We want a radio-controlled fire truck that stands up into a robot when the child presses one key, and still drives and steers as a robot. It's for children of six and up, and we sell it online only, 60,000 a year. Nobody handles it before it arrives, so what hurts us is parcels with snapped-off bits, and toys that come back because a child forced a leg or an arm by hand. Assume both will happen, plus falls from a table.

As a truck it should stay within 300 mm long, 115 wide and 170 high with the water cannon pointing up. As a robot, no more than 300 tall and 190 wide. Keep it under 700 g, empty but with its battery. I'd like at least 1 m/s as a truck, and the change done in 3 seconds. It mustn't topple when it starts, stops or turns. The cannon has to squirt real water about 2 m and be aimed by hand; a full tank is 30 g of water. Blue lights and a siren, please.

It runs on 3.7 V, and should give 0.4 hours of play at an average of 4 W. Parents take the battery out to charge it. The handset already exists and sends on 27.145 MHz, so the receiver has to work with that. It's for hard floors indoors, and it will get wet from its own tank. It has to pass EN 71, EN 62115 and ASTM F963, so a child must not be able to get at the battery without a tool. How you build it and who makes it is up to you.

---

**What has to be lifted, and what a child can do to it**

I estimate 280 g for the base, 51 g for the legs, 138 g for cab and arms and 153 g for the rear body, plus 30 g of water. Standing up raises the cab by 122 mm, the rear body's centre by about 35 and the legs' by about 30. That is 9.81 × (0.138 × 0.122 + 0.183 × 0.035 + 0.051 × 0.03) = 0.24 J.

The harder load comes from a hand. A push of 10 N on the cab, at the end of a 105 mm leg, puts 1.05 N m on the ankle.

**One motor raises everything**

Separate motors at ankle, hip and tail would have to keep in step. A lag of 5 degrees at the ankle already puts the hip 9 mm out. I join base, legs, cab and rear body in a four-bar linkage instead. Its sides are 106, 105, 86 and 126 mm. When the legs swing 85 degrees, the rear body turns up 69 and the cab ends level within 1 degree.

The drive could sit at the tail hinge. There the 0.24 J is spread over 69 degrees, a mean of 0.20 N m. At the ankle it is 0.16 N m over 85 degrees. Either way the motor stays in the base, low down. I estimate the peak at 0.24 N m. At the brief's 700 g it would be 0.24 × 450/372 = 0.29 N m, against 0.33 rated.

A 130-size motor drives a single-start worm on 24 teeth, two stages of 10 to 38, and 12 to 24 through an idler. That makes 24 × 3.8² × 2 = 693 to 1. At about one third efficiency, 0.24 N m asks 1.0 mN m of a motor that stalls at 3 behind its fuse.

**Teeth that survive a forced leg**

At the ankle gear's 12 mm radius, the 10 N push is 88 N on a tooth. On the 12-tooth acetal pinion, 3.4 mm of contact then sees 88/(3.4 × 0.245) = 106 MPa, and it breaks. A greased dog clutch is therefore set to slip at 0.45 N m, which leaves 37.5 N and 45 MPa, where acetal yields at about 65. Its spring gives 9.6 N/mm × 3.8 mm = 36 N at rest, and 44 N as the 0.8 mm dogs ride over.

The fine pinion on the clutch wheel carries 0.225 N m/9.5 mm = 24 N on module 0.5. So the step gears are glass-filled nylon, as is the ankle gear. The idler is pushed up from both sides, 2 × 37.5 = 75 N, so a fifth base screw stands beside it.

**Three points on the floor**

The front wheels ride on the arms and leave the floor with them, so they cannot steer the robot. If they carried a third of 700 g as a truck, turning would scrub them sideways: 2.3 N × 0.8 × 156 mm = 287 N mm. The two rear wheels can turn the truck with 138 N mm at their peak. Both forms therefore stand on the driven rear wheels and a caster under the toes. The middle wheels hang 1.5 mm clear and the front ones 2.5 mm.

Each rear wheel has its own motor through 14.4 to 1, and they steer by running against each other. At 640 rpm a 40 mm wheel does 1.34 m/s. Reaching that in a 0.8 s ramp takes about 1.1 N, plus 0.3 N of rolling, or 14 mN m a wheel. The drive gives 11 continuously and 35 at peak. The 3 mm steel axles run in greased half bores between floor and frame.

**Arms that fold, and give**

As a truck, the arms are its side skirts. Each hangs on two parallel 42 mm links that carry it 34 mm out and 49 forward. Pegs on the legs push a driver along the cab as the hip turns. A slider on top of it turns the front links by 9 mm cranks.

Two springs couple driver and slider. Their preload is 2 × 0.45 N/mm × 7.5 mm = 6.8 N, which gives way at 6.8 × 6.4/42 = 1 N on an arm. Links are glass-filled nylon; driver and slider are acetal.

**Water by thumb**

A 2 m throw needs about 4.4 m/s. Through the 0.8 mm nozzle that is 2.2 ml/s, so an electric pump would empty the tank in 14 s and add a fourth motor. A thumb pump with an 8 mm bore and 8 mm stroke gives 0.40 ml, about 75 squirts. Its button looks like a blue roof beacon, and its spring takes 7 to 13.5 N.

The suction hose ends in the tank's rear bottom corner, which is low in both forms. Tank, lid and barrel have lapped, cemented joints. Squeezed O-rings hold the cannon's aim.

**Power, signal and a lead through the ankle**

One 14500 cell holds 0.5 Ah × 3.7 V = 1.85 Wh, or 0.46 h at 4 W. Its door has two hooks and one captive M2 screw in a brass insert; behind it the cell unplugs for charging. Each motor has its own fuse, and lift and wheels never run together.

Two end switches trip 8 degrees early. The lift brakes, then lands on a quarter of the voltage. As a robot it is held to 0.5 m/s.

The lead for the four blue lamps curls round the right ankle, climbs inside that leg and plugs in under the cab. A 28 mm speaker faces down through the floor.

**Mouldings, pins and knocks**

At 60,000 a year, all the plastic parts we make are injection moulded. Shells, frames and legs are ABS, mostly 1.2 to 2 mm thick, with draft and inside radii. The flap and the clear parts are polycarbonate, for knocks. The mirrors stick out furthest from the cab, so they are soft TPU and bend. Most trim sits on pegs as well as glue.

Axles and hinge pins are cold-headed steel, knurled where they are pressed in. The ankle shaft is drawn hexagon bar, sawn to length. Motors, cell, switches, valves, lamps, speaker, gear pins, O-rings and screws are bought.

**Closing it up, and opening it again**

Speaker, switch and wheel drives go into the floor, and the foot frame closes them in. Board, end switches, and the lift train with its legs are lowered into the frame. The base shell goes on with five screws from below. The cab follows on its hip pin, then the arms, then the rear body on four hinge pins. Cell and door come last.

The base electronics lie behind those five screws, but the base shell lifts off only after the pressed hinge pins are out. A repair there is workshop work.

**Against the brief**

- Truck size: met, 267 of 300 long, 102 of 115 wide over the mirrors, 154 of 170 high with the cannon at 75 degrees.
- Robot size: met, 268 of 300 tall and 166 of 190 wide.
- Mass: met on paper. The budget is 550 g, but my link estimates add up to 622 g, of 700 allowed.
- Speed: met by calculation, 1.34 m/s against 1.
- Change: met by calculation, about 1.6 s with the soft landing, against 3.
- Play time: met by calculation for a new cell, 0.46 h against 0.4. One that has lost 14% falls short, so capacity must be measured on aged cells, and a bigger one found if they fail.
- Tank: met, about 30 ml when brim-full.
- Throw of 2 m: to be tested.
- Lights and siren: lights met, with four blue lamps. The siren has its speaker, but its sound isn't shown yet, and its loudness must be measured against EN 71.
- Aim: met as a truck, where the cannon pans 45 degrees each way and tilts from −15 to 75. Missed as a robot, where it points no lower than 54 degrees straight ahead. Below that the raised flap would catch the jet, and a flat shot would need the cannon moved to the cab. Is a high arc enough for the robot?
- Handset: to be tested; the receiver circuit is new.
- Toppling: to be tested. Raised, the tank stands 20 mm behind the driven axle, so a hard start could make the robot rear. The ramp is there for that. Whether it is enough, and how both forms take stops and turns, has to be worked out from their centres of mass.
- Forced limbs, parcels, table falls: clutch and arm springs are sized for hands; all three are to be tested. Against an end stop neither gives, so heels and link stops must be calculated for the same 10 N. No packing is designed yet.
- Standards: to be tested. The battery needs a screwdriver.

Some weak spots remain. The base is not sealed and water rides above it, so splashes are to be tested. On a rug the idle wheels touch and the 12 mm caster roller drags. The worm holds the robot up only while its friction stays above about 0.09; if it creeps when greased, it needs a thicker worm. There is no stop button, only the slide switch underneath.

**Pinched fingers and a wet board**

Two of these I can't leave as they are. The folding rear body can pinch a finger against the deck. The clutch slips before the motor stalls, so the controller must go by time and run the lift back when the end switch isn't reached; how hard a finger is squeezed until then, and in the soft landing, has to be tested. Water on the live board could heat it or start a motor, so the board must be lacquered, with its sockets masked, and the splash test must take in the battery bay. Neither change is in the model that follows yet, and both hold up its release.

design.py (build123d, millimetres) builds the pieces and their assembly, and ends with product, the parts list, where each made piece names the folder of its shop programs. Part 1 of 4:

FILE: design.py
"""Radio-controlled fire truck that rises into a robot.

x runs to the robot's left, y to the rear, z up, from the floor under the middle axle. Base and legs are drawn as they
stand in robot form; cab, arms and rear body are drawn level, as in truck form, and the linkage lifts them into place.
"""

import cmath
import functools
import itertools
import math

from build123d import *


# Mouldings and fits
WALL, THIN_WALL, DRAFT, LEAD_IN = 1.6, 1.3, 0.7, 0.3
COVE, ROOT = WALL / 2, 0.6  # inside radii: between walls, and at thin walls and the roots of ribs
# A moulded bore is so much larger than a pin that runs or is glued in it, or smaller than one pressed into acetal
RUN, GLUE, TIGHT = 0.2, 0.12, 0.06
SNUG = 0.12  # play of the small pins that carry gears and links, and of the posts that line up a housing
SEAT = 0.99  # a bore in ABS or nylon, as a share of the knurled steel pin that is pressed into it
# ST2.2 tapping screws: lengths, holes, boss, room for the head
SCREW, SHORT_SCREW, HEAD_SCREW, PILOT, CLEAR, BOSS, WELL = 8, 6.5, 9.5, 1.75, 2.4, 4.4, 4.8
PEG = 2.4  # trim is glued on by pegs

# Four-bar linkage of base, legs, cab and rear body: (y, z) in truck form
ANKLE, TAIL, NAPE = (-33, 48), (72.5, 60), (-53.5, 51.5)
HIP = (-136, 27)
LIFT = 85  # the legs' swing
HINGE_PIN, HIP_PIN, NECK_PIN, CANNON_PIN = (3, 8.5), (3, 32), (2, 45), (2, 18.5)  # diameter and length

# Wheels
WHEEL_R, TYRE_W, TYRE_X, RIM_R = 20, 13.4, 32.6, 13.9
MIDDLE_Y, REAR_Y, FRONT_Y = 0, 48, -108
# Middle and front wheels hang clear of the floor, so that both forms stand and steer on driven wheels and caster
MIDDLE_Z, FRONT_Z = WHEEL_R + 1.5, WHEEL_R + 2.5
AXLE, AXLE_END, REAR_AXLE, FRONT_AXLE = 3, 43, 26, 15.5
CASTER_Y, TRAIL, ROLLER_R, CUP_D, CUP_Z = -70, 8, 6, 8.6, (17.2, 21.4)
STEM_GUIDE, STEM_HEAD_Z = (11.7, 19.4), 19.6  # the caster swivels on a greased steel pin

# Base
FLOOR_Z, FRAME_Z, DECK_Z, TOE_Z = 8.2, 30.2, 60, 16.4
TUB_X, TUB_FRONT, TUB_REAR, TUB_BEVEL = 32, -46, 86, 6
BASE_X, FENDER_X, FENDER_Z, FENDER_Y = 34, 46.9, 58, (-28.5, 38)
SLOT_X, SLOT_REAR, CHEEK_FRONT = (3.55, 28.45), -16.6, -48.6  # the legs stand between three cheeks
POCKET_Y, POCKET_Z = -44.8, 16.5  # front and underside of the pockets ahead of the fenders
STRIP_X, STRIP_Y, STRIP_PEGS = 41.9, 4.8, (-22, 22)
IDLER_SCREW = (-6, -9)  # it holds the deck down where the idler bears up on it
BASE_SCREWS = [*((s * 25.5, y) for s in (1, -1) for y in (-8, 80)), IDLER_SCREW]
BASE_CLEAR = 2.7  # the base screws stand far apart, so their holes are wider
BAY_X, BAY_Y, BAY_TOP, HOOK_X, HOOK_W = 27.5, (-38, -15), 25, 16, 7
DOOR_SCREW_Y, DOOR_SCREW, INSERT, INSERT_Z = -10.6, (2, 6), (3, 3), 10.8  # M2 screw and brass insert: diameter and length
CELL_D, CELL_L = 14.4, 52  # 14500 pack
SOCKET_AT, SOCKET_SIZE, MATED = (11, -18.9), (6.6, 4.2, 15), 21  # JST RCY pair on the battery lead
SWITCH_AT, SPEAKER_D = (21, 13), 28
BOARD_AT, BOARD_SIZE, BOARD_HOLES = (-15.2, 42, 35), (29, 58), ((10.5, -25), (-10.5, 25))
HEADERS = {"battery": (-10.8, -23.6)} | {  # a JST XH socket and two rows of JST PH sockets on the board
    name: (x, first + 7.5 * k)
    for x, first, row in ((-10.5, -15.5, ["power switch", "lamps", "right end switch", "speaker"]),
                          (10.5, -16, ["right motor", "left end switch", "lift motor", "left motor"]))
    for k, name in enumerate(row)
}
AERIAL_AT = (11.8, 26.2)

# Gear trains
FINE, COARSE = 0.5, 1.0  # modules
PINION, WHEEL, SHIFT = 10, 38, 0.3
WORM_WHEEL, WORM_D, WORM_L = 24, 5.2, 9.5
CLUTCH_PINION, IDLER, ANKLE_GEAR = 12, 16, 24
STAGE = FINE * (PINION + WHEEL) / 2
IDLER_Y = ANKLE[0] + COARSE * (ANKLE_GEAR + IDLER) / 2
CLUTCH_Y = IDLER_Y + COARSE * (IDLER + CLUTCH_PINION) / 2
STEP_Y, WORM_Y = CLUTCH_Y + STAGE, CLUTCH_Y + 2 * STAGE
WORM_X, WORM_Z, LIFT_MOTOR_Y = 14, ANKLE[1] - (FINE * WORM_WHEEL + WORM_D) / 2, WORM_Y + 7.5
GEAR_L, GEAR_PIN, IDLER_PIN = 9.1, (2, 12), (2, 8)
STEP_WHEEL, COARSE_FACE = (0.4, 3.2), 3.4  # faces of a step gear's wheel, whose pinion takes the rest; width of idler and ankle gear
# The gate of a gear lies in a ring sunk into its side: depth, and the radii on each gear
SUNK, FINE_WEB, WORM_WEB, IDLER_WEB = 0.6, (3.8, 7.2), (2.2, 4.3), (2.6, 5.2)
DRIVE_MOTOR_X, DRIVE_GEAR_X, PINION_X, AXLE_GEAR_X, STEP_X, WORM_GEAR_X = 17, 19.6, 19.8, 25.5, 2.2, 8.1
# The greased clutch: faces of collar, dog ring, pinion and wheel along its pin
COLLAR_X, DOG_RING_X, CLUTCH_PINION_X, CLUTCH_WHEEL_X = (-16.2, -14.2), (-6.2, -4.6), (-3.8, -2.2, 1.9), (2.4, 7.8)
CLUTCH_PIN, CLUTCH_PIN_X, PIN_FLANGE = (3, 34), -3.5, (4.6, 0.8)
CLIP, CLIP_GROOVE = (2.3, 6, 0.6), 0.7  # DIN 6799: groove, outside, thickness; width of the groove
CLUTCH_R, DOGS, DOG_R, DOG_FLANK, JAWS, JAW_R = 6.7, 6, (4.4, 6.4), 30, 3, (4.3, 5.9)
CLUTCH_SPRING = (1, 8, 3, 11.8)  # wire, outside, active coils, free length
MOTOR_D, MOTOR_FLATS, MOTOR_L, MOTOR_BOSS, MOTOR_SHAFT, MOTOR_REACH = 20.1, 15.1, 25, 6.1, 2, 9  # 130-size can
WORM_FLOOR = WORM_Y - LIFT_MOTOR_Y + MOTOR_REACH
SHAFT_AF, SHAFT_L, JOURNAL = 4, 63.6, 7
CAM_R, CAM_X, END_SWITCH_AT, END_SWITCH_T = 16.1, 13.5, (15, -11.2), 5.8
PRESSED, PLUNGER_TRAVEL = 1.4, 2  # an end switch trips at 0.8

# Legs: z, half width, front and back of each section
LEG_X, DRUM_R, DRUM_W, DISC_R, DISC_W = 16, 14.3, 6.7, 12, 5.4
LEG_ROWS = [(55, 6.4, -43, -22), (60.2, 6.6, -44, -18), (62, 8.6, -44, -17.4), (75, 8.8, -43.6, -17.2), (80, 8.4, -43.8, -18.6),
            (88, 8.2, -44.2, -20), (93, 6.6, -43.6, -23.4),
            (99, 7.2, -42.6, -23.2), (110, 8.2, -43, -22.6), (119.5, 8.2, -42.6, -22.6), (120.5, 9.4, -44, -21.6), (128.2, 9.2, -44, -21.6)]
PLATE_Y = -46.1  # face of the ankle plates, on which the legs rest in truck form
LEG_SCREWS, LUG_X = ((-29, 74.8), (-32, 107)), 7
LEAD_WAY, LEAD_EXIT, PELVIS_WAY = 5.6, (7.5, -34), (-33, 123.4)  # holes that pass the lamp plug; radius and angle from the hip

# Arms and their drive
LINK, LINK_W, LINK_REST, LINK_SWING, LINK_Z = 42, 4, 80, 90, (44.8, 48.4)
SHOULDERS, SHOULDER_PIN, SHOULDER_D, SHOULDER_TOP = ((32.8, -117.5), (29.4, -106.5)), (3, 18.5), 6, 63.5
LINK_PIN, SHELF_Z, HUB_Z, CRANK, CRANK_PIN = (2, 12), 37.8, 50, 9, 3
RAIL_Z, DRIVER_Z, SLIDER_Z, GUIDE_X, GUIDE_Y = 55.5, (38.7, 40.9), (41, 43.2), 14, -140.5
DRIVER_SLOT, SLIDER_SLOT, PLATE_X = 4.6, 5, 25  # the driver runs on the frame's posts, the slider clears them; their half width
# Two springs lie half in the driver and half in the slider, and give either way when an arm is forced
ARM_SPRING, TROUGH_X, TROUGH_Y = (0.5, 5, 15, 31.5), 21, (-157, -133)
TROUGH_Z, ARM_GIVE = (DRIVER_Z[1] + SLIDER_Z[0]) / 2, 12.17  # so far the slider gives in robot form, until the arms meet the shutters
ARM_X, COVER_X, COVER_SEAT_X, COVER_SCREWS = 44.6, 29, 37.2, ((-82.4, 17), (-82.4, 27))
COVER_R, COVER_Z, FLANGE, KEEPER_TOP = WHEEL_R + 2.7, (13.2, 44.4), (2.2, 1.2), 33  # flange: width and thickness

# Cab: z, half width, front, corner radius, and how a wall's thickness falls sideways and downward there
CAB_WALLS = [(42.5, 43.5, -163.4, 14, 1, 0), (58, 43.3, -162.6, 14, 1, 0), (70.5, 43.1, -160.8, 14, 1, 0), (92, 40.9, -156, 13, 1, 0)]
CAB_ROOF = [CAB_WALLS[-1], (94.8, 40.4, -154.6, 13, 0.9, 0.4), (97.4, 39.2, -151.4, 12, 0.75, 0.7), (99.7, 37, -146.4, 10, 0.5, 0.9),
            (101.3, 33.6, -140.6, 7, 0.3, 1)]
CAB_REAR, CAB_TOP, DOOR_Y, REAR_DOOR_Y, SILL_Z, BROW_Z = -79, 104, -147, -109.3, 70.5, 90.5
CAB_SCREWS, CAB_SEAT_Z = ((34.5, -135.5), (34.5, -84.5)), 80
BEACON_AT, BEACON_D, LAMP_AT, LAMP_Y = (24.6, -128), 13.4, (34.5, 26.5), -153.5
LAMP_SOCKET_AT, LAMP_SOCKET_SIZE, LAMP_MATED, TRAY_Z = (-24, -149), (4.7, 3.9, 7), 9, 13  # Molex PicoBlade pair
LENS_GATE_X = 31.5  # a nick in the bumper clears the gate mark of each lens
MIRROR_Y, MIRROR_Z = -140, (93.6, 65.7)
GRILLE_Y, GRILLE_PEGS, BUMPER_SCREW, FRAME_FRONT = -161.6, (22, 53), (23.5, 27), -154

# Head: z, half width, face and back of each section
NECK, HEAD_SPLIT, HEAD_SCREW_Z, HEAD_FOLD, POST_GAP = (-90, 99), -99, 120, 100, 1.25
HEAD_ROWS = [(106, 6, -111.6, -93), (109, 7.6, -112.4, -91.8), (113, 9, -112, -90.4), (118, 10.2, -112.4, -88.8), (123, 10.9, -113, -87.6),
             (128, 10.6, -112.2, -87.6), (132, 9, -109.4, -89.2), (135, 6.2, -105.4, -91.6), (136.6, 3, -102, -95)]
HEAD_PEG_AT, HEAD_PEG = (6.2, 126), 1.6
# Wire, mean diameter, coils, preload; heading and length of its legs
NECK_SPRING, NECK_LEGS = (0.45, 3.6, 7, 45), ((182, 9), (-38, 17.6))

# Rear body
BODY_X, BODY_Y, BODY_Z, ROOF_Z, SKIRT_X, SKIRT_Z = 38.6, (-65.5, 94), (63.5, 116.5), 111, 36, 51
FLOOR_GATE_X = 12
SHUTTER_TOP, LARGE_SHUTTER, SMALL_SHUTTER, LARGE_Y, SMALL_Y = 107.4, (50, 41), (38.5, 28), (-36, 61), 12.7
BODY_SCREWS, BODY_SEAT_Z = [(s * 29, y) for s in (1, -1) for y in (-56, 83)], 90
FLAP_SCREW, FLAP_FOOT_Z = (11, -59), (95, 98)
LADDER_X, LADDER_Y, LADDER_PEGS, RUNGS = (12.5, 33.5), (-77, 68), (-50, 55), 10
LOCKER_X, LOCKERS, LOCKER_PEGS, ROLL_AT = -27.5, ((-65, 17), (20, 72)), (-52, 4, 60), (19, 79.5)

# Water
PUMP_Y, FILLER_Y, CANNON_AT, CANNON_RISE, BREECH_Y = 12.3, 46, (-45, 131), 19, 10.2
PAN, TILT, TILT_STOP, PAN_STOP = 45, (-15, 75), (4.4, 0.9), (7.6, 2.2)  # ranges; radius and half width of the stops
# O-rings, bore and cord; those of pan and tilt hold the aim by friction
PISTON_RING, PAN_RING, TILT_RING = (4.87, 1.8), (7, 1.5), (2, 1)
TILT_RING_X, COLLAR_Z, COLLAR_BORE = 6.4, (ROOF_Z - 9, ROOF_Z - 6.2), 6.2
HOSE, HOSE_BORE, HOSE_WAY, NOZZLE_Y, NOZZLE_SPIGOT = 2.5, 1.5, 3.2, -10.2, (4.6, 1.8)
TANK_X, TANK_Y, TANK_Z, LID_Z, BARREL_Z = 21, (-7, 58), (66.4, 80), 81.8, 83.6
BORE, STROKE, PISTON_Z, SEAL_Z, SQUEEZE, BUTTON_D = 8, 8, (99.2, 103.6), 101.4, 0.3, 13.4
STEM_TOP = PISTON_Z[1] + WALL + STROKE + 9.4  # it seats in the button
INLET_Y, OUTLET_Y, AIR_Y = PUMP_Y + 1.2, PUMP_Y - 10.5, PUMP_Y + 10.2
SUCTION_END = (TANK_Y[1] - 2.7, TANK_Z[0] + 2.8)  # the tank's rear bottom corner is low in both forms
PUMP_SPRING = (0.65, 7.2, 7, 24.6)  # wire, outside, active coils, free length


def linkage(lift):
    """Hip (y, z), and the turn of rear body and cab from truck form, when the legs have risen by so many degrees."""
    ankle, tail, nape, hip = (complex(*p) for p in (ANKLE, TAIL, NAPE, HIP))
    raised = ankle + (hip - ankle) * cmath.rect(1, -math.radians(lift))
    back, side, span = abs(nape - tail), abs(nape - hip), abs(raised - tail)
    joint = tail + (raised - tail) * cmath.rect(back / span, -math.acos((back**2 + span**2 - side**2) / (2 * back * span)))
    turns = (joint - tail) / (nape - tail), (joint - raised) / (nape - hip)
    return (raised.real, raised.imag), *(math.degrees(cmath.phase(turn)) for turn in turns)


HIP_UP, BODY_TURN, CAB_TURN = linkage(LIFT)
HIP_SWING = LIFT + CAB_TURN
THROW = 2 * CRANK * math.sin(math.radians(LINK_SWING / 2))  # of the arm slider
HORN = THROW / 2 / math.sin(math.radians(HIP_SWING / 2))  # from the hip to the peg that pushes it


# ---------------------------------------------------------------- features
def spot(axis, level, u, v):
    """The point (u, v) of a sketch that lies across an axis: (y, z) across x, (x, z) across y, (x, y) across z."""
    return Vector({"x": (level, u, v), "y": (u, level, v), "z": (u, v, level)}[axis])


def inset(points, by):
    """The outline moved inward: by one distance, or by one for each side. A point is (u, v) or (u, v, corner radius)."""
    corners = [complex(*p[:2]) for p in points]
    sides = list(zip(corners, corners[1:] + corners[:1]))
    hand = math.copysign(1, sum((a.conjugate() * b).imag for a, b in sides))
    ways = [(b - a) / abs(b - a) for a, b in sides]
    by = by if isinstance(by, list) else [by] * len(points)
    moved = []
    for k, point in enumerate(points):
        before, after = ways[k - 1], ways[k]
        a, b = corners[k] + 1j * hand * before * by[k - 1], corners[k] + 1j * hand * after * by[k]
        bend = (before.conjugate() * after).imag
        meet = a + before * ((b - a).conjugate() * after).imag / bend if abs(bend) > 1e-9 else b
        radius = [max(r - math.copysign(1, bend * hand) * min(by[k - 1], by[k], key=abs), 0.15) for r in point[2:] if r]
        moved.append((meet.real, meet.imag, *radius))
    return moved


def outline(axis, level, points):
    """A closed wire of lines and corner arcs."""
    corners, edges, ends = [spot(axis, level, *p[:2]) for p in points], [], []
    for k, point in enumerate(points):
        corner, radius = corners[k], point[2] if len(point) > 2 else 0
        back, on = (corners[k - 1] - corner).normalized(), (corners[(k + 1) % len(points)] - corner).normalized()
        half = math.radians(back.get_angle(on)) / 2
        reach = radius / math.tan(half)
        crown = corner + (back + on).normalized() * (radius / math.sin(half) - radius) if radius else None
        ends.append((corner + back * reach, crown, corner + on * reach))
    for (start, crown, end), following in zip(ends, ends[1:] + ends[:1]):
        if crown is not None:
            edges.append(Edge.make_three_point_arc(start, crown, end))
        if (following[0] - end).length > 1e-6:
            edges.append(Edge.make_line(end, following[0]))
    return Wire(edges)


def stack(axis, *sections, smooth=False):
    """A loft through sections (level, outline)."""
    return Solid.make_loft([outline(axis, level, points) for level, points in sections], ruled=not smooth)


def pad(axis, root, tip, points, draft=DRAFT):
    """An outline drawn at the level root and extruded to the level tip, with draft."""
    if not draft:
        return Solid.extrude(Face(outline(axis, root, points)), spot(axis, tip - root, 0, 0))
    return stack(axis, (root, points), (tip, inset(points, abs(tip - root) * math.tan(math.radians(draft)))))


def rect(u0, u1, v0, v1, radius=0):
    return [(u0, v0, radius), (u1, v0, radius), (u1, v1, radius), (u0, v1, radius)]


def both(half):
    """An outline from its half at u > 0."""
    return half + [(-p[0], *p[1:]) for p in reversed(half) if p[0]]


def brick(x0, x1, y0, y1, z0, z1):
    return Solid.make_box(abs(x1 - x0), abs(y1 - y0), abs(z1 - z0), Plane((min(x0, x1), min(y0, y1), min(z0, z1))))


def peg(axis, root, tip, u, v, d, draft=0.0, end=None):
    """A round boss or hole, d across at the level root; it narrows by its draft, or to the diameter end."""
    plane, length = Plane(spot(axis, root, u, v), z_dir=spot(axis, tip - root, 0, 0)), abs(tip - root)
    end = end or d - 2 * length * math.tan(math.radians(draft))
    return Solid.make_cone(d / 2, end / 2, length, plane) if end != d else Solid.make_cylinder(d / 2, length, plane)


def turned(points, axis="z", at=(0, 0)):
    """A solid of revolution from an outline of (radius, level)."""
    solid = Solid.revolve(Face(outline("y", 0, points)), 360, Axis.Z)
    return solid.moved(Location(spot(axis, 0, *at)) * {"x": Rot(0, 90, 0), "y": Rot(-90, 0, 0), "z": Rot()}[axis])


def polar(radius, angle, centre=(0, 0)):
    return centre[0] + radius * math.cos(math.radians(angle)), centre[1] + radius * math.sin(math.radians(angle))


def pair(*shapes):
    """Features of the left side, and their mirror images on the right."""
    return [*shapes, *(shape.mirror(Plane.YZ) for shape in shapes)]


def join(*shapes):
    add(list(shapes))


def cut(*shapes):
    add(list(shapes), mode=Mode.SUBTRACT)


def keep(shape):
    add(shape, mode=Mode.INTERSECT)


def stand(axis, root, tip, points, draft=DRAFT):
    """A rib or pocket whose outline is given at its tip, and which widens toward its root."""
    return pad(axis, tip, root, points, -draft)


def relief(axis, foot, root, tip, points, draft):
    """A plate of armour, bevelled from root to tip, and filled out down to the level foot."""
    return stack(axis, (foot, inset(points, -0.06)), (root, points), (tip, inset(points, abs(tip - root) * math.tan(math.radians(draft)))))


def across(profile, x0=-60, x1=60):
    """A side profile (y, z), straight through from x0 to x1."""
    return pad("x", x0, x1, profile, 0)


def common(a, b):
    return Compound(list(a.intersect(b).solids()))


def block(plan, low, high, profile):
    """A plan with draft from the level low upward, trimmed to a side profile."""
    return common(pad("z", low, high, plan), across(profile))


def band(path, width):
    """The outline of a strip along a path of (u, v)."""
    return [p[:2] for side in (path, path[::-1]) for p in inset_open(side, width / 2)]


def inset_open(path, by):
    spots = [complex(*p) for p in path]
    ways = [(b - a) / abs(b - a) for a, b in zip(spots, spots[1:])]
    moved = [p + 1j * by * (a + b) / (1 + (a.conjugate() * b).real) for p, a, b in zip(spots, ways[:1] + ways, ways + ways[-1:])]
    return [(p.real, p.imag) for p in moved]


def hexagon(across_flats, centre=(0, 0)):
    return [polar(across_flats / math.sqrt(3), 60 * k, centre) for k in range(6)]


def post(axis, root, tip, u, v, d=BOSS):
    """A screw boss, d across at its tip."""
    return peg(axis, tip, root, u, v, d, -0.5 if abs(tip - root) > 11 else -1)


def well(axis, mouth, seat, u, v, clear=CLEAR):
    """A sunk screw seat, which ends at the level seat: its wall, and the room for screw and driver."""
    head = seat - math.copysign(WALL, seat - mouth)
    return peg(axis, seat, mouth, u, v, WELL + 2.4, -DRAFT), [peg(axis, head, mouth, u, v, WELL, -DRAFT),
                                                              peg(axis, head, seat, u, v, clear)]


def lead_in(axis, mouth, way, u, v, d):
    """The chamfer of a bore that runs on from the level mouth, the given way."""
    return peg(axis, mouth, mouth + way * LEAD_IN, u, v, d + 2 * LEAD_IN, end=d)


def locator_wall(root, tip, d):
    r, way = (d + SNUG) / 2, math.copysign(1, tip - root)
    return [(r, root - way / 10), (r + 1.2, root - way / 10), (r + 1.15, tip), (r + LEAD_IN, tip), (r, tip - way * LEAD_IN)]


def locator(axis, root, tip, u, v, d):
    """A low ring that takes the end of a post, d across, and so lines up the halves of a housing."""
    return turned(locator_wall(root, tip, d), axis, (u, v))


def locating_slot(root, tip, x, y, d):
    """Two low cheeks beside a far post: they keep the halves from turning about the ring, and leave the post free along y."""
    return [pad("y", y - 2, y + 2, [(x + side * r, z) for r, z in locator_wall(root, tip, d)], 0) for side in (1, -1)]


def rounded(pocket, mouth, radius=COVE):
    """A pocket with all its corners rounded but those of its mouth, which looks the given way."""
    pocket = pocket.solid()
    rim, faces = pocket.faces().sort_by(Axis((0, 0, 0), mouth))[-1].edges(), pocket.faces()
    normals = lambda edge: [face.normal_at(edge @ 0.5) for face in faces if edge in face.edges()]
    return pocket.fillet(radius, [edge for edge in pocket.edges() if edge not in rim and Vector.get_angle(*normals(edge)) > 30])


def cove_outline(corner, toward, radius=COVE):
    """The radius in an inside corner (u, v), which opens toward the signs (u, v)."""
    (u, v), (du, dv), reach = corner, toward, radius + 0.02
    steps = [(-0.3, -0.3), (reach, -0.3), (reach, -0.02), (-0.02, -0.02, radius), (-0.02, reach), (-0.3, reach)]
    return [(u + du * a, v + dv * b, *r) for a, b, *r in steps]


def cove(axis, start, end, *corner):
    return pad(axis, start, end, cove_outline(*corner), 0)


def rooted(rib, level, radius=ROOT):
    """An upright rib or post, with a radius all round where it leaves its wall at z = level."""
    box, way = rib.bounding_box(), math.copysign(1, rib.center().Z - level)
    (x0, y0, _), (x1, y1, _), brim = box.min, box.max, radius + 0.05
    whole = rib.fuse(brick(x0 - brim, x1 + brim, y0 - brim, y1 + brim, level, level - way / 5)).solid()
    return whole.fillet(radius, whole.faces().filter_by_position(Axis.Z, level - 0.01, level + 0.01)[0].inner_wires()[0].edges())


def tooth_outline(x, module, count, shift, phase, less=0.0):
    """Involute teeth about x, with 0.12 module of backlash a flank pair, and so much less all round."""
    pitch, pressure = module * count / 2, math.radians(20)
    base, tip, root = pitch * math.cos(pressure), pitch + module * (1 + shift) - less, pitch - module * (1.25 - shift) - less
    involute = lambda r: math.tan(math.acos(min(base / r, 1))) - math.acos(min(base / r, 1))
    thick = module * (math.pi / 2 + 2 * shift * math.tan(pressure) - 0.12) - 2 * less / math.cos(pressure)
    half = lambda r: math.degrees(thick / (2 * pitch) + involute(pitch) - involute(r))
    foot, edges = max(base, root), []
    for k in range(count):
        middle, following = 360 * (k + phase) / count, 360 * (k + 1 + phase) / count
        at = lambda r, side, angle=middle: spot("x", x, *polar(r, angle + side * half(r)))
        edges += [Edge.make_three_point_arc(*(at(r, side) for r in (foot, (foot + tip) / 2, tip))) for side in (-1, 1)]
        edges += [Edge.make_line(at(tip, -1), at(tip, 1)), Edge.make_line(at(root, 1), at(root, -1, following))]
        edges += [Edge.make_line(at(root, side), at(foot, side)) for side in (-1, 1) if foot > root]
    return Wire(edges)


def teeth(x0, x1, module, count, shift=0.0, phase=0.0, draft=0.0):
    """A gear from x0 to x1. At phase 0 a tooth points to +y, at 0.5 a gap."""
    start = tooth_outline(x0, module, count, shift, phase)
    if not draft:
        return Solid.extrude(Face(start), (x1 - x0, 0, 0))
    return Solid.make_loft([start, tooth_outline(x1, module, count, shift, phase, (x1 - x0) * math.tan(math.radians(draft)))], ruled=True)


def mirrored(part):
    with BuildPart() as other:
        add(part)
        mirror(about=Plane.YZ, mode=Mode.REPLACE)
    return other.part


# ---------------------------------------------------------------- base
def both_drives(*shapes):
    """Features of the left wheel drive, and the same turned about the middle of the rear axle for the right one."""
    return [*shapes, *(shape.rotate(Axis((0, REAR_Y, 0), (0, 0, 1)), 180) for shape in shapes)]


def drive_walls(root):
    """The walls that carry motors, gear pins and axles; floor and frame each have half, and meet at axle height."""
    motor_y, back = REAR_Y + 2 * STAGE, DRIVE_MOTOR_X - MOTOR_L
    flat = WHEEL_R + math.copysign(MOTOR_FLATS / 2 + 0.03, root - WHEEL_R)
    wall = lambda *plan: rooted(stand("z", root, WHEEL_R, rect(*plan)), root)
    return [
        # The step gear's hub bears on a land, so that its web runs clear of the wall
        *both_drives(wall(DRIVE_MOTOR_X + 0.15, DRIVE_GEAR_X - 0.7, REAR_Y - 4, motor_y + 5.5),
                     stand("z", root, WHEEL_R, rect(DRIVE_GEAR_X - 1.5, DRIVE_GEAR_X - 0.3, REAR_Y + STAGE - 2.2, REAR_Y + STAGE + 2.2)),
                     stand("z", root, WHEEL_R, rect(DRIVE_GEAR_X + GEAR_L + 0.3, TUB_X - 1, REAR_Y + STAGE - 2, REAR_Y + STAGE + 3)),
                     wall(back - 1.6, back - 0.15, motor_y - 5, motor_y + 5),
                     *(stand("z", root, flat, rect(x, x + 1.4, motor_y - 6, motor_y + 6)) for x in (0, 11))),
        *pair(wall(DRIVE_MOTOR_X + 0.15, DRIVE_GEAR_X - 0.3, MIDDLE_Y - 4.8, MIDDLE_Y + 4.8)),
    ]


def axle_tongue(x0, x1, gap=0.0):
    """The floor rises into the frame to carry a middle axle; with a gap, the frame's notch."""
    return across([(MIDDLE_Y + way * (half + gap), z) for way in (1, -1) for half, z in ((3.1, WHEEL_R), (2.8, MIDDLE_Z))[::way]], x0, x1)


def drive_seats():
    middle = DRIVE_GEAR_X + GEAR_L / 2
    return [
        *pair(*(peg("x", DRIVE_MOTOR_X - 1, TUB_X + 1, *at, AXLE + RUN) for at in ((REAR_Y, WHEEL_R), (MIDDLE_Y, MIDDLE_Z)))),
        *both_drives(peg("x", middle - GEAR_PIN[1] / 2 - 0.1, middle + GEAR_PIN[1] / 2 + 0.1, REAR_Y + STAGE, WHEEL_R, GEAR_PIN[0] + 0.02),
                     peg("x", DRIVE_MOTOR_X - MOTOR_L - 3, DRIVE_GEAR_X, REAR_Y + 2 * STAGE, WHEEL_R, MOTOR_BOSS + 0.06)),
    ]


def lift_bearings():
    """For each shaft of the lift train: y, its pin's size and middle, and the inner faces of its two posts."""
    return [(IDLER_Y, IDLER_PIN, 0, -1.95, 1.95), (CLUTCH_Y, CLUTCH_PIN, CLUTCH_PIN_X, COLLAR_X[0] - 1, 11.8),
            *((y, GEAR_PIN, x + GEAR_L / 2, x - 0.3, x + GEAR_L + 0.3) for y, x in ((STEP_Y, STEP_X), (WORM_Y, WORM_GEAR_X)))]


def lift_posts(root):
    """Frame and shell each have half of these, and meet at ankle height."""
    return [rooted(stand("z", root, ANKLE[1], rect(*ends, y - 2.8, y + 2.8), 0.5), root)
            for y, (_, length), middle, left, right in lift_bearings()
            for ends in ((middle - length / 2 - 1.1, left), (right, middle + length / 2 + 1.1))]


def lift_seats():
    x, y = END_SWITCH_AT
    return [
        *(peg("x", middle - length / 2 - 0.1, middle + length / 2 + 0.1, at, ANKLE[1], d + (RUN if at == CLUTCH_Y else 0.02))
          for at, (d, length), middle, _, _ in lift_bearings()),
        peg("x", -SLOT_X[1] - 2.2, SLOT_X[1] + 2.2, *ANKLE, JOURNAL + RUN),
        *pair(brick(x - 6.55, x + 6.55, SLOT_REAR - 1, y + 1.6, ANKLE[1] - END_SWITCH_T / 2, ANKLE[1] + END_SWITCH_T / 2 + 0.05)),
    ]


def door_outline(gap):
    return inset(both([(BAY_X + 1.2, BAY_Y[0] - 1.4, 1.5), (BAY_X + 1.2, BAY_Y[1] + 1.4, 1.5), (3.6, BAY_Y[1] + 1.4),
                       (3.6, DOOR_SCREW_Y + 3, 2.5)]), gap)


def make_floor():
    top, plan = FLOOR_Z + WALL, rect(-TUB_X, TUB_X, TUB_FRONT, TUB_REAR, 3)
    toes = both([(0, -75.5), (8, -75.5), (10.1, -78), (10.1, -82), (24.7, -82), (27.6, -79), (27.8, TUB_FRONT + 1)])[1:]
    bay, wells = rect(-BAY_X, BAY_X, *BAY_Y, 2), [well("z", FLOOR_Z, FRAME_Z, *at, BASE_CLEAR) for at in BASE_SCREWS]
    (x, y), (well_x, well_y) = SWITCH_AT, IDLER_SCREW
    bevel = [(TUB_REAR - TUB_BEVEL - 1, FLOOR_Z - 1), (TUB_REAR + 0.4, FLOOR_Z - 1), (TUB_REAR + 0.4, FLOOR_Z + TUB_BEVEL + 0.4)]
    plugs = inset(rect(SOCKET_AT[0] - MATED, SOCKET_AT[0], SOCKET_AT[1] - SOCKET_SIZE[0] / 2, SOCKET_AT[1] + SOCKET_SIZE[0] / 2), -RUN)
    hook = HOOK_X - HOOK_W / 2 - RUN, HOOK_X + HOOK_W / 2 + RUN
    with BuildPart() as floor:
        # Tub and toe plate
        join(pad("z", WHEEL_R, FLOOR_Z, plan), pad("z", 10.3, TOE_Z, toes))
        cut(rounded(pad("z", WHEEL_R, top, inset(plan, WALL)).cut(across(inset(bevel, -WALL))), (0, 0, 1)),
            rounded(pad("z", 10.3, TOE_Z - WALL, inset(toes, [WALL] * 5 + [1.1] + [WALL] * 6)), (0, 0, -1)))
        # Apron under the tail
        join(across([(TUB_REAR - 1, 15), (92.5, 15), (97.2, 26), (95.5, 26), (91.4, 16.6, COVE), (TUB_REAR - 1, 16.6)], -36, 36),
             cove("x", 3 - TUB_X, TUB_X - 3, (TUB_REAR - 0.04, 16.6), (1, 1)))
        cut(peg("z", 9, 13.3, 0, CASTER_Y, 30))  # the caster's swing
        # The caster's cup, and the guide of its stem
        join(peg("z", TOE_Z - 0.1, CUP_Z[1], 0, CASTER_Y, 11, DRAFT), peg("z", TOE_Z - 1, 13.3, 0, CASTER_Y, 6.4))
        cut(peg("z", CUP_Z[1], CUP_Z[0], 0, CASTER_Y, CUP_D, DRAFT))
        join(*(post("z", TOE_Z - 1, end, 0, CASTER_Y) for end in STEM_GUIDE))
        cut(peg("z", *STEM_GUIDE, 0, CASTER_Y, LINK_PIN[0] + SNUG), lead_in("z", STEM_GUIDE[1], -1, 0, CASTER_Y, LINK_PIN[0] + SNUG))
        # Gear walls, axle tongues and screw wells
        join(*drive_walls(top), *(wall for wall, _ in wells),
             *pair(axle_tongue(DRIVE_MOTOR_X + 0.15, DRIVE_GEAR_X - 0.3), axle_tongue(TUB_X - WALL, TUB_X)))
        # Battery bay
        join(pad("z", top, BAY_TOP + WALL, inset(bay, -WALL)), pad("z", top, top + 1.3, door_outline(-1.8), 0),
             post("z", top, 15.4, 0, DOOR_SCREW_Y, 2 * INSERT[0] + 0.6))
        # A rib ties the well of the idler's screw to the bay, and its mouth opens into the door's recess
        join(stand("z", top, BAY_TOP, rect(well_x - WALL, well_x + WALL, BAY_Y[1] + 1, well_y)))
        cut(pad("z", FLOOR_Z, top - 0.2, band([IDLER_SCREW, (0, DOOR_SCREW_Y)], 3.6), 0))
        # Rims for speaker and switch
        join(peg("z", top, top + 1.8, 0, REAR_Y, SPEAKER_D + 2.4), pad("z", top, top + 3, rect(x - 5.6, x + 5.6, y - 3.5, y + 3.5)))
        cut(rounded(pad("z", FLOOR_Z, BAY_TOP, bay), (0, 0, -1)), pad("z", FLOOR_Z, top - 0.2, door_outline(0), 0))
        # Slots for the door's hooks; room for its screw's retainer, and the seat of the insert
        cut(*pair(brick(*hook, BAY_Y[0] - 2.8, BAY_Y[0] + 0.2, FLOOR_Z, top + 2.6), brick(*hook, BAY_Y[0] - 5.6, BAY_Y[0], top, top + 2.6)),
            peg("z", FLOOR_Z, INSERT_Z, 0, DOOR_SCREW_Y, 4.6), peg("z", FLOOR_Z, INSERT_Z + INSERT[1], 0, DOOR_SCREW_Y, INSERT[0] * SEAT),
            peg("z", FLOOR_Z, 16, 0, DOOR_SCREW_Y, CLEAR))
        # The plugged pair lies in a rim on the ceiling; its lead leaves by the rear wall, under the frame's closed lid
        join(pad("z", BAY_TOP + 0.1, BAY_TOP - 1.4, inset(plugs, -1.1), 0))
        cut(pad("z", BAY_TOP - 2, BAY_TOP, plugs, 0), pad("z", BAY_TOP + 3, 20, rect(-24, -15, BAY_Y[1] - 2.6, BAY_Y[1] + 2.4)))
        # Speaker seat
        cut(peg("z", top + 0.6, top + 3, 0, REAR_Y, SPEAKER_D + 0.1), peg("z", top, top + 3, 0, REAR_Y, SPEAKER_D - 4))
        # Sound holes
        cut(*(peg("z", FLOOR_Z, top, *polar(r, 360 * k / count, (0, REAR_Y)), 2.6) for r, count in ((0, 1), (4.8, 6), (9.4, 12))
              for k in range(count)))
        # Power switch
        cut(brick(x - 4.35, x + 4.35, y - 2.25, y + 2.25, top, top + 4), brick(x - 2.5, x + 2.5, y - 1.25, y + 1.25, FLOOR_Z, top))
        cut(across(bevel), *drive_seats(), *(room for _, rooms in wells for room in rooms))
    return floor.part


def make_battery_door():
    top, front, ledge, behind = FLOOR_Z + WALL - 0.2, BAY_Y[0] - 1.2, FLOOR_Z + WALL + 0.05, BAY_Y[0] + CELL_D + 0.9
    hook = [(front, FLOOR_Z), (front - 1.4, ledge), (front - 3.8, ledge), (front - 3.8, ledge + 1.3), (front + 1.6, ledge + 1.3),
            (front + 1.7, FLOOR_Z)]
    with BuildPart() as door:
        join(pad("z", FLOOR_Z, top, door_outline(0.2), 0))
        cut(across([(front, top), (front + 1.1, FLOOR_Z), (front, FLOOR_Z)]))  # lets it swing about its hooks
        join(*pair(across(hook, HOOK_X - HOOK_W / 2, HOOK_X + HOOK_W / 2)))
        cut(peg("z", FLOOR_Z, top, 0, DOOR_SCREW_Y, CLEAR))
        # These keep the cell in its corner and the plugs in their rim, and leave a lane for the lead
        join(*pair(pad("z", FLOOR_Z + 1, FLOOR_Z + 8, rect(10, 11.6, behind, BAY_Y[1] - 3.6))),
             pad("z", FLOOR_Z + 1, BAY_TOP - SOCKET_SIZE[1] - 0.3, rect(-0.8, 0.8, behind, BAY_Y[1] - 3.6)))
    return door.part


def plate_level(y):
    """How high the face of an ankle plate lies over y in truck form."""
    return ANKLE[1] + (PLATE_Y - ANKLE[0]) / math.sin(math.radians(LIFT)) - (y - ANKLE[0]) / math.tan(math.radians(LIFT))


def feet(wall):
    """The two feet and the step between them; with a wall, the room under them."""
    low, rear = TOE_Z - bool(wall), TUB_FRONT + 1 + wall
    sole = lambda points: inset(points, wall * 1.3)
    toe = lambda left, right, front, back, bevel: sole([(left + 2, front), (right - bevel, front), (right, front + bevel), (right, back),
                                                        (left, back), (left, front + 2)])
    cap = stack("z", (low, toe(8.6, 27.3, -81.7, -64, 2.9)), (19.4 - wall / 2, toe(8.9, 26.8, -80.4, -64.5, 2.6)),
                (23.5 - wall, toe(11, 23.4, -76.8, -68, 2)))
    instep = common(stack("z", (low, sole(rect(6.2, 27.5, -72, rear + 2 * wall))), (30, sole(rect(6.6, 25.4, -71, rear + 2 * wall)))),
                    across([(-73, low), (-72, 20.4 - wall), (-52, 29 - wall), (rear, 29 - wall), (rear, low)]))
    bend = wall / 2
    steps = across([(-63.4 + wall, low), (-63 + wall, 19.6 - wall, bend), (-60.4 + wall, 20 - wall), (-60 + wall, 23 - wall, bend),
                    (-57.4 + wall, 23.4 - wall), (-57 + wall, 27.6 - wall, bend), (-53, 29 - wall), (rear, 29 - wall), (rear, low)], -9, 9)
    return [*pair(cap, rounded(instep, (0, 0, -1)) if wall else instep), steps]

def make_foot_frame():
    top, low, (inner, outer) = FRAME_Z + WALL, 29, SLOT_X
    plan, (switch_x, switch_y) = rect(-TUB_X, TUB_X, TUB_FRONT, TUB_REAR, 3), END_SWITCH_AT
    board_posts = [(BOARD_AT[0] + x, BOARD_AT[1] + y) for x, y in BOARD_HOLES]
    with BuildPart() as frame:
        # Feet, and the black fronts of the outer cheeks
        join(*feet(0), *pair(stand("z", TOE_Z, ANKLE[1], rect(outer + 0.3, TUB_X - 0.3, CHEEK_FRONT + 0.2, TUB_FRONT + 1), 0.5)))
        cut(brick(-40, 40, TUB_FRONT - 0.2, 0, 0, WHEEL_R))
        # Lid of the wheel drives, lower under the legs
        join(block(plan, WHEEL_R, 40, [(-50, WHEEL_R), (-50, low), (SLOT_REAR, low), (SLOT_REAR, top), (90, top), (90, WHEEL_R)]))
        cut(*feet(WALL))
        cut(rounded(pad("z", WHEEL_R, low - WALL, inset(plan, WALL)), (0, 0, -1)),
            rounded(block(inset(plan, WALL), WHEEL_R, 40, rect(SLOT_REAR + WALL, 90, WHEEL_R, FRAME_Z)), (0, 0, -1)))
        # Lower halves of the cheeks and of the wall behind the legs
        join(*pair(stand("z", low - 0.5, ANKLE[1], rect(outer + 0.2, outer + WALL, TUB_FRONT + 0.5, SLOT_REAR + 1), 0.5)),
             stand("z", low - 0.5, ANKLE[1], rect(-outer - WALL, outer + WALL, SLOT_REAR + 0.2, SLOT_REAR + WALL), 0.5),
             stand("z", low - 0.5, ANKLE[1], rect(0.15 - inner, inner - 0.15, CHEEK_FRONT + 0.2, SLOT_REAR + 1), 0.5))
        join(*pair(cove("y", TUB_FRONT + 0.2, SLOT_REAR + 0.1, (inner + 0.02, low), (1, 1)),
                   cove("y", TUB_FRONT + 0.2, SLOT_REAR + 0.1, (outer + 0.04, low), (-1, 1)),
                   cove("x", inner - 0.5, outer + 0.5, (SLOT_REAR, low), (-1, 1)),
                   *(stack("z", *((z, cove_outline((x - way * lean, SLOT_REAR + lean), (way, -1)))
                                  for z, lean in ((low, 0), (ANKLE[1], 0.17))))
                     for x, way in ((inner + 0.02, 1), (outer + 0.04, -1)))))
        # Room for the ankle gear
        cut(stand("z", ANKLE[1], top, rect(-1.85, 1.85, CHEEK_FRONT + 1.5, IDLER_Y, ROOT), 0.5),
            rounded(brick(-1.85, 1.85, CHEEK_FRONT + 1.5, SLOT_REAR - 0.3, low, top), (0, 0, 1), ROOT))
        # Wedge before the middle cheek
        join(across([(-52.5, low - 0.5), (-51.5, low + 0.5), (CHEEK_FRONT + 1, 32.5), (CHEEK_FRONT + 1, low - 0.5)], -3.2, 3.2))
        for x0, x1 in ((8, 12), (20, 24)):  # armour beside the fin
            join(*pair(block(rect(x0, x1, -62, -47), 24.5, 34,
                             [(-61, 24.5), (-58.5, 29.6), (-54.6, 30), (-54.2, 29), (-53, 29), (-52.6, 32), (-50, 32), (-49, 28.5),
                              (-53, 27.8)])))
        rack = [p for y, clear in ((-53.6, 0.03), (-49.8, 0.4), (-46, 0.6))
                for p in ((y - 0.9, 33.4), *((y + dy, plate_level(y + dy) - clear) for dy in (-0.5, 1.3)), (y + 1.7, 33.4))]
        # Fin and toothed strip; the leg lands on its first tooth
        join(*pair(block(rect(LEG_X - 2.1, LEG_X + 2.1, -62, -40), 25, 37,
                         [(-60, 25), (-59, 35.5), (-56.4, 35.8), (-56, 33.4), *rack, (-41.5, 33), (-41, 28.5), (-52, 28.3)])))
        # Gear walls, posts of the lift train, and a finger on the power switch
        join(*drive_walls(FRAME_Z), *lift_posts(top),
             rooted(stand("z", FRAME_Z, FLOOR_Z + WALL + 4.55,
                          rect(SWITCH_AT[0] - 3, SWITCH_AT[0] + 3, SWITCH_AT[1] + 1.2, SWITCH_AT[1] + 2.4)), FRAME_Z))
        # Lift motor's cradle
        join(*(rooted(stand("z", top, WORM_Z, rect(WORM_X - 12, WORM_X + 12, y, y + 1.4)), top)
               for y in (LIFT_MOTOR_Y + 3, LIFT_MOTOR_Y + 16)),
             *(rooted(stand("z", top, WORM_Z, rect(WORM_X - 4.8, WORM_X + 4.8, y, y + 1.3)), top)
               for y in (LIFT_MOTOR_Y - 1.45, LIFT_MOTOR_Y + MOTOR_L + 0.15)))
        cut(common(peg("y", LIFT_MOTOR_Y, LIFT_MOTOR_Y + MOTOR_L, WORM_X, WORM_Z, MOTOR_D + 0.06),
                   brick(0, 30, 0, 70, WORM_Z - MOTOR_FLATS / 2, 60)),
            peg("y", LIFT_MOTOR_Y - 2, LIFT_MOTOR_Y + MOTOR_L + 2, WORM_X, WORM_Z, MOTOR_BOSS + 0.06))
        cut(*pair(axle_tongue(DRIVE_MOTOR_X - 0.5, TUB_X + 0.5, SNUG / 2)))
        cut(*drive_seats(), *lift_seats())
        cut(post("z", ANKLE[1], top, *IDLER_SCREW, BOSS + 4 * RUN))  # room for the shell's post beside the idler
        # A ring at the front and a slot at the rear take the floor's left wells below, and the shell's left posts above
        for root, tip, d in ((FRAME_Z, FRAME_Z - 1.8, WELL + 2.4), (top, top + 1.8, BOSS)):
            join(locator("z", root, tip, *BASE_SCREWS[0], d), *locating_slot(root, tip, *BASE_SCREWS[1], d))
        # Pegs for the end switches
        join(*pair(*(shape for dx in (-3.25, 3.25)
                     for shape in (rooted(post("z", top, ANKLE[1] - END_SWITCH_T / 2, switch_x + dx, switch_y, 3.4), top),
                                   peg("z", 44, 49, switch_x + dx, switch_y, 1.94)))))
        # Screw posts and rests for the board
        join(*(post("z", top, BOARD_AT[2], *at) for at in board_posts),
             *(post("z", top, BOARD_AT[2], BOARD_AT[0] + side * (BOARD_SIZE[0] / 2 - 1.4), BOARD_AT[1] + side * (BOARD_SIZE[1] / 2 - 1.2),
                    2.4) for side in (1, -1)))
        cut(*(peg("z", FRAME_Z - 1, 40, *at, PILOT) for at in board_posts),
            *(peg("z", FRAME_Z - 1, top, *at, BASE_CLEAR) for at in BASE_SCREWS))
        # Ways for the leads and their plugs, and a window under the board
        cut(*(pad("z", FRAME_Z, top, way, 0) for way in (rect(-24, -7, 6, 14, 1), rect(-22, -11, 68, 76, 1), rect(-15, -1, 34, 62, 2))),
            brick(-21.5, -19, SLOT_REAR - 1, SLOT_REAR + 3, 40.5, 49))
    return frame.part


def make_base_shell():
    seat, under, (inner, outer), (front, rear) = FRAME_Z + WALL, DECK_Z - WALL, SLOT_X, FENDER_Y
    plan = both([(FENDER_X, front), (FENDER_X, 42), (38.2, 99.4, 2)])
    sweep = [(rear + 0.3, 46), (50, 45.6, 20), (66, 39, 20), (100, 38.5)]
    cheek = [(CHEEK_FRONT, ANKLE[1]), (CHEEK_FRONT + 0.3, 63.2, 14.4), (-20, 63.2, 10), (SLOT_REAR + 1, 61.8), (SLOT_REAR + 1, ANKLE[1])]
    hollow = [(CHEEK_FRONT + 1.5, ANKLE[1] - 1), (CHEEK_FRONT + 1.8, 61.7, 13), (-22, 61.7), (SLOT_REAR - 0.6, under),
              (SLOT_REAR + 3, under), (SLOT_REAR + 3, ANKLE[1] - 1)]
    arch = [(-25.6, 12), (-24, 32, 20), (-13, 43.6, 16), (52, 43.6, 16), (71.5, 29, 18), (73.4, 12)]
    with BuildPart() as shell:
        # Fenders, tail and deck
        join(block(plan, 13, 60,
                   [(front - 1, 13), (front - 1, FENDER_Z), (rear, FENDER_Z), *sweep, (100, 29), (93.5, 16), (60, 16), (60, 13)]),
             pad("z", 37.5, 61.8, rect(-BASE_X - 0.1, BASE_X + 0.1, SLOT_REAR, 76.3)))
        # Bead round the wheel arch, and a step in the fender's front
        join(block(inset(plan, -0.5), 13, 60, [(-27.1, 13), *inset(arch, -1.6)[1:-1], (74.6, 16), (60, 16), (60, 13)]))
        cut(*pair(pad("z", 59, 51.5, rect(37, 48, front - 1, front + 1.15))))
        # Outer cheeks, and the pockets ahead of the fenders; the mould parts down the cheeks' fronts, which lean for it
        join(*pair(block(rect(outer, BASE_X + 0.3, CHEEK_FRONT - 1, SLOT_REAR + 2), 10, 64,
                         [(CHEEK_FRONT + 2.2, 10), *cheek[:-1], (SLOT_REAR + 1, 30), (front, 13), (-44, 13), (-44.5, 10)]),
                   block([(BASE_X - 1, POCKET_Y), (FENDER_X, POCKET_Y, 2), (FENDER_X, front + 1), (BASE_X - 1, front + 1)], 13, 50,
                         [(-50, 13), (-50, 27.6), (POCKET_Y + 1, 27.8), (front, 40), (front + 2, 40), (front + 2, 13)])))
        join(*pair(pad("z", 13, 26, rect(37.2, 39, POCKET_Y - 0.5, POCKET_Y + 1.2))))
        cut(*pair(rounded(pad("z", 42, POCKET_Z + WALL, rect(BASE_X + 0.2, FENDER_X - 1.9, POCKET_Y + 1.8, front + 0.3, 1)),
                          (0, 0, 1), ROOT),
                  brick(BASE_X + 0.35, 50, -50, -20, 10, POCKET_Z)))
        # Channel for the body's skirt, seat and thumb notch of the step strip
        cut(*pair(rounded(pad("z", 63, 50, rect(BASE_X - 0.1, 37.4, front - 2, rear + 2)), (0, 0, 1)),
                  pad("z", FENDER_Z, FENDER_Z - 2, rect(STRIP_X - 3.3, STRIP_X + 3.3, STRIP_Y - 31.3, STRIP_Y + 31.5), 0),
                  pad("x", 45, 48, [(0, 59), (1.5, 56.4), (6.5, 56.4), (8, 59)], 0)))
        # The skirt lands on these in truck form
        join(*pair(pad("z", 49.5, SKIRT_Z - 0.05, rect(BASE_X - 0.5, 37.8, front + 1, front + 9), 0)))
        # Sunk deck, and room for the legs
        cut(pad("z", 65, DECK_Z, rect(-30.8, 30.8, SLOT_REAR - 1, 80), 0), brick(-36.4, 36.4, 92, 101, 10, 26.4),
            stand("z", 65, 0, rect(-outer + 0.4, outer - 0.4, -60, SLOT_REAR - 0.4), 0.5),
            pad("z", 0, ANKLE[1], rect(-32.8, 32.8, -60, SLOT_REAR + WALL + 0.7), 0.5))
        # The hollow under deck, tail and fenders
        cut(rounded(pad("z", seat - 1, under, rect(-30.5, 30.5, SLOT_REAR + WALL, 74.7)), (0, 0, -1)),
            rounded(pad("z", seat - 1, 36.9, rect(-30.5, 30.5, 70, 97.3)), (0, 0, -1)),
            pad("z", 0, seat, rect(-32.6, 32.6, -20, 97.9), 0.5))
        room = inset([(TUB_X - WALL - 0.3, front), (FENDER_X, front), (FENDER_X, 42, 20), (38.2, 99.4), (TUB_X - WALL - 0.3, 99.4)], WALL)
        ceiling = [(front, 12), (front, 48.4), (rear - WALL, 48.4), (rear - WALL + 0.2, 44.4), (50, 44, 20), (66, 37.4, 20), (100, 36.9),
                   (100, 12)]
        cut(*pair(rounded(block(room, 12, 60, ceiling), (0, 0, -1)),
                  rounded(pad("z", 47, FENDER_Z - 2 - WALL, rect(38.9, 44.8, front + 2.1, rear - WALL - 0.2)), (0, 0, -1))))
        join(cove("x", -BASE_X, BASE_X, (76.3, 38.8), (1, 1)))  # where the tail meets the deck's rear wall
        # Wheel arch
        cut(*pair(pad("x", 36, 50, arch, 0)))
        join(block(rect(-inner, inner, CHEEK_FRONT - 1, SLOT_REAR + 2), ANKLE[1], 64, cheek))  # middle cheek
        cut(block(rect(-1.98, 1.98, CHEEK_FRONT, 0), ANKLE[1] - 1, 64, hollow),
            *pair(block(rect(outer + 2, 32.4, CHEEK_FRONT, SLOT_REAR + 1.8), ANKLE[1] - 1, 64, hollow)))
        # Tread of the tail
        join(*pair(*(pad("z", z - 0.6, z + 0.6, rect(BASE_X + 0.2 if y < 78 else 2, 45.6 - (y - 42) * 0.15, y, y + 1.2), 0)
                     for y, z in [(69 + 2.6 * k, 38.9) for k in range(11)])))
        # Knuckles of the tail hinge, and rails on the deck
        join(*pair(peg("x", 27.5, BASE_X - 0.1, *TAIL, 6.8),
                   across([(-4, DECK_Z - 0.5), (-3, 62.6), (-1, 62.6), (0, 61.4), (66, 61.4), (66, DECK_Z - 0.5)], 28.6, 30.9)))
        # Posts that hold down gears, motor and end switches, and screw posts
        join(*lift_posts(under),
             *(rooted(stand("z", under, WORM_Z + MOTOR_FLATS / 2 + 0.03, rect(WORM_X - 6, WORM_X + 6, y, y + 1.4)), under)
               for y in (LIFT_MOTOR_Y + 3, LIFT_MOTOR_Y + 16)),
             *pair(stand("z", under + 0.1, 50,
                         rect(END_SWITCH_AT[0] - 0.7, END_SWITCH_AT[0] + 0.7, SLOT_REAR + 1, END_SWITCH_AT[1] + 1.4))),
             *(rooted(post("z", root, seat, *at), root) for at, root in zip(BASE_SCREWS, itertools.cycle((under, 36.9)))))
        cut(*lift_seats(), *(peg("z", seat, seat + 5.5, *at, PILOT) for at in BASE_SCREWS),
            *pair(peg("x", 27.5, 35, *TAIL, HINGE_PIN[0] * SEAT),
                  *(peg("z", 50, 57, STRIP_X, STRIP_Y + y, PEG + GLUE) for y in STRIP_PEGS)))
    return shell.part


def make_step_strip():
    with BuildPart() as strip:
        join(pad("z", 0, 1.1, rect(-3.1, 3.1, -31, 31), 0), *(peg("z", 0, -2.6, 0, y, PEG) for y in STRIP_PEGS))
        join(*(pad("z", 1, 2, rect(-3.1, 3.1, 3 * k - 0.7, 3 * k + 0.7), 0) for k in range(-10, 11)))
        join(pad("z", 1, 2.6, rect(-3.1, 3.1, -0.9, 0.9), 0), *(peg("z", 1, 2.7, 0, y, 3.2, 8) for y in (-28.5, 28.5)))  # bar and studs
    return strip.part


# ---------------------------------------------------------------- wheels
def make_hub():
    with BuildPart() as hub:
        # Cap, dish and rim
        join(turned([(0, 13.3), (1.6, 13, 1.2), (2.8, 11.4), (4.2, 11.4), (5, 12.6), (7.3, 12.6), (8.1, 10.6), (11.6, 10.6), (12.7, 13),
                     (RIM_R - 0.05, 13), (RIM_R, 10.4), (RIM_R + 1, 10.2), (RIM_R + 1.08, 3.2),
                     (RIM_R, 3), (RIM_R - 0.05, 0.6), (12.7, 0.6), (12.45, 9.2), (7.2, 9.2), (6.4, 11.1), (5.8, 11.1), (5, 10), (3.2, 10),
                     (3.05, -0.3), (0, -0.3)], "x"))
        cut(peg("x", -1, AXLE_END - TYRE_X + 0.2, 0, 0, AXLE * SEAT), peg("x", -0.3, 0.2, 0, 0, AXLE + 0.8, end=AXLE * SEAT),
            *(peg("x", 8, 12, *polar(9.9, 36 * k), 2.8) for k in range(10)))
        join(*(peg("x", 12.5, 13.2, *polar(6.15, 36 * k + 18), 1.2) for k in range(10)))  # wheel nuts
    return hub.part


def make_tyre():
    bead = RIM_R - 0.35  # stretched onto the rim
    grooves = [p for z in (4.2, 6.7, 9.2) for p in ((WHEEL_R, z - 0.4), (WHEEL_R - 0.4, z), (WHEEL_R, z + 0.4))]
    with BuildPart() as tyre:
        join(turned([(bead, 0.5), (15.5, 0, 2), (WHEEL_R, 0, 2.2), *grooves, (WHEEL_R, TYRE_W, 2.2), (15.5, TYRE_W, 2),
                     (bead, TYRE_W - 0.5),
                     (bead, 10.5), (15.2, 10.5), (18, 11.2, 1), (18, 2.2, 1), (15.2, 2.9), (bead, 2.9)], "x"))
        # Tread
        cut(*(pad("x", x0, x1, [polar(WHEEL_R + 0.3, 10 * k - 2), polar(WHEEL_R - 0.5, 10 * k), polar(WHEEL_R + 0.3, 10 * k + 2)], 0)
              for k in range(36) for x0, x1 in ((0, 3.2), (10.2, TYRE_W))))
    return tyre.part


def make_caster_fork():
    top, hub = 12.9, (8, STEM_GUIDE[0] - 0.2)
    cheek = [(-TRAIL - 4.5, 3.2, 1.5), (-TRAIL - 4.2, top, 2), (3.6, top, 1), (3.4, hub[0]), (-TRAIL + 4, 3.2, 2)]
    with BuildPart() as fork:
        join(*pair(common(pad("z", top, 3, rect(2.1, 6, -14, 6)), across(cheek))), pad("z", hub[1], hub[0], rect(-3, 3, -2.4, 3.3)))
        cut(peg("z", 0, top, 0, 0, LINK_PIN[0] - TIGHT), peg("z", hub[1], top, 0, 0, BOSS + 0.8),
            lead_in("z", hub[1], -1, 0, 0, LINK_PIN[0] - TIGHT),
            peg("x", -8, 8, -TRAIL, ROLLER_R, LINK_PIN[0] - TIGHT), peg("x", -2.1, 2.1, -TRAIL, ROLLER_R, 2 * ROLLER_R + 0.8))
        cut(*pair(pad("z", 2, 7.6, rect(3, 5, -TRAIL - 6, -TRAIL - 3.2))))  # recess in each cheek
    return fork.part


def make_caster_cap():
    """The split cone in the cup; the pip under it carries the toy's weight on the head of the stem."""
    r, low, pip, top = CUP_D / 2 - GLUE, CUP_Z[0], STEM_HEAD_Z + head_of(LINK_PIN[0])[1], CUP_Z[1] + 0.8
    with BuildPart() as cap:
        join(turned([(0, pip), (0.5, pip), (0.8, pip + 0.3), (BOSS / 2 + 0.1, pip + 0.3), (BOSS / 2 + 0.15, low), (r, low),
                     (r - 0.03, low + 2.2), (2.3, top), (0, top)]))
        split = both([(5, low + 2.2), (3.3, low + 2.2), (3.2, pip + 0.6), (2.4, top - 0.7), (0, top - 0.7)])
        cut(*(pad(axis, -0.5, 0.5, [(-5, top), (5, top), *split], 0) for axis in "xy"))
    return cap.part


def make_caster_roller():
    with BuildPart() as roller:
        join(turned([(1 + RUN / 2, -1.85), (ROLLER_R, -1.85, 1.7), (ROLLER_R, 1.85, 1.7), (1 + RUN / 2, 1.85)], "x"))
    return roller.part


def head_of(d):
    return d + 1.8, 0.3 * d + 0.05


def headed_pin(d, length):
    """The head's underside lies on z = 0, and the knurled shank points down."""
    head, high = head_of(d)
    with BuildPart() as pin:
        join(turned([(0, high), (head / 2, high, 0.3), (head / 2, 0), (d / 2, 0), (d / 2, 0.4 - length), (d / 2 - 0.3, -length),
                     (0, -length)]))
    return pin.part


def make_rear_axle():
    return headed_pin(AXLE, REAR_AXLE)


def make_front_axle():
    return headed_pin(AXLE, FRONT_AXLE)


def make_hinge_pin():  # its head stands on the skirt and is sprayed red
    return headed_pin(*HINGE_PIN)


def make_link_pin():
    return headed_pin(*LINK_PIN)


def make_shoulder_pin():
    return headed_pin(*SHOULDER_PIN)


def make_hip_pin():
    return headed_pin(*HIP_PIN)


def make_neck_pin():
    return headed_pin(*NECK_PIN)


def make_cannon_pin():
    return headed_pin(*CANNON_PIN)


# ---------------------------------------------------------------- gears, about x
def gate_ring(face, way, radii, depth=SUNK):
    """It is sunk into the side x = face, the given way, so that the mark of the gate rubs on nothing."""
    inner, outer = radii
    return turned([(inner, face), (outer, face), (outer - 0.1, face + way * depth), (inner + 0.1, face + way * depth)], "x")


def make_motor_pinion():
    """It is pressed on until the shaft meets the end of the bore."""
    depth = DRIVE_MOTOR_X + MOTOR_REACH - PINION_X
    with BuildPart() as gear:
        join(teeth(0, 4.6, FINE, PINION, SHIFT), peg("x", 4, depth + 1, 0, 0, 3.9))
        cut(peg("x", 0, depth, 0, 0, MOTOR_SHAFT - TIGHT), lead_in("x", 0, 1, 0, 0, MOTOR_SHAFT - TIGHT))
    return gear.part


def make_step_gear():
    back, face = STEP_WHEEL
    with BuildPart() as gear:
        join(peg("x", 0, face, 0, 0, 4.4), teeth(back, face, FINE, WHEEL, -SHIFT, 0.5),
             teeth(face, GEAR_L, FINE, PINION, SHIFT, draft=0.5))
        cut(peg("x", 0, GEAR_L, 0, 0, GEAR_PIN[0] + SNUG), gate_ring(back, 1, FINE_WEB))
    return gear.part


def make_axle_gear():
    with BuildPart() as gear:
        join(teeth(0, 3, FINE, WHEEL, -SHIFT, 0.5), peg("x", 2, 4.5, 0, 0, 6))
        cut(peg("x", 0, 5, 0, 0, AXLE - TIGHT), lead_in("x", 0, 1, 0, 0, AXLE - TIGHT))
    return gear.part
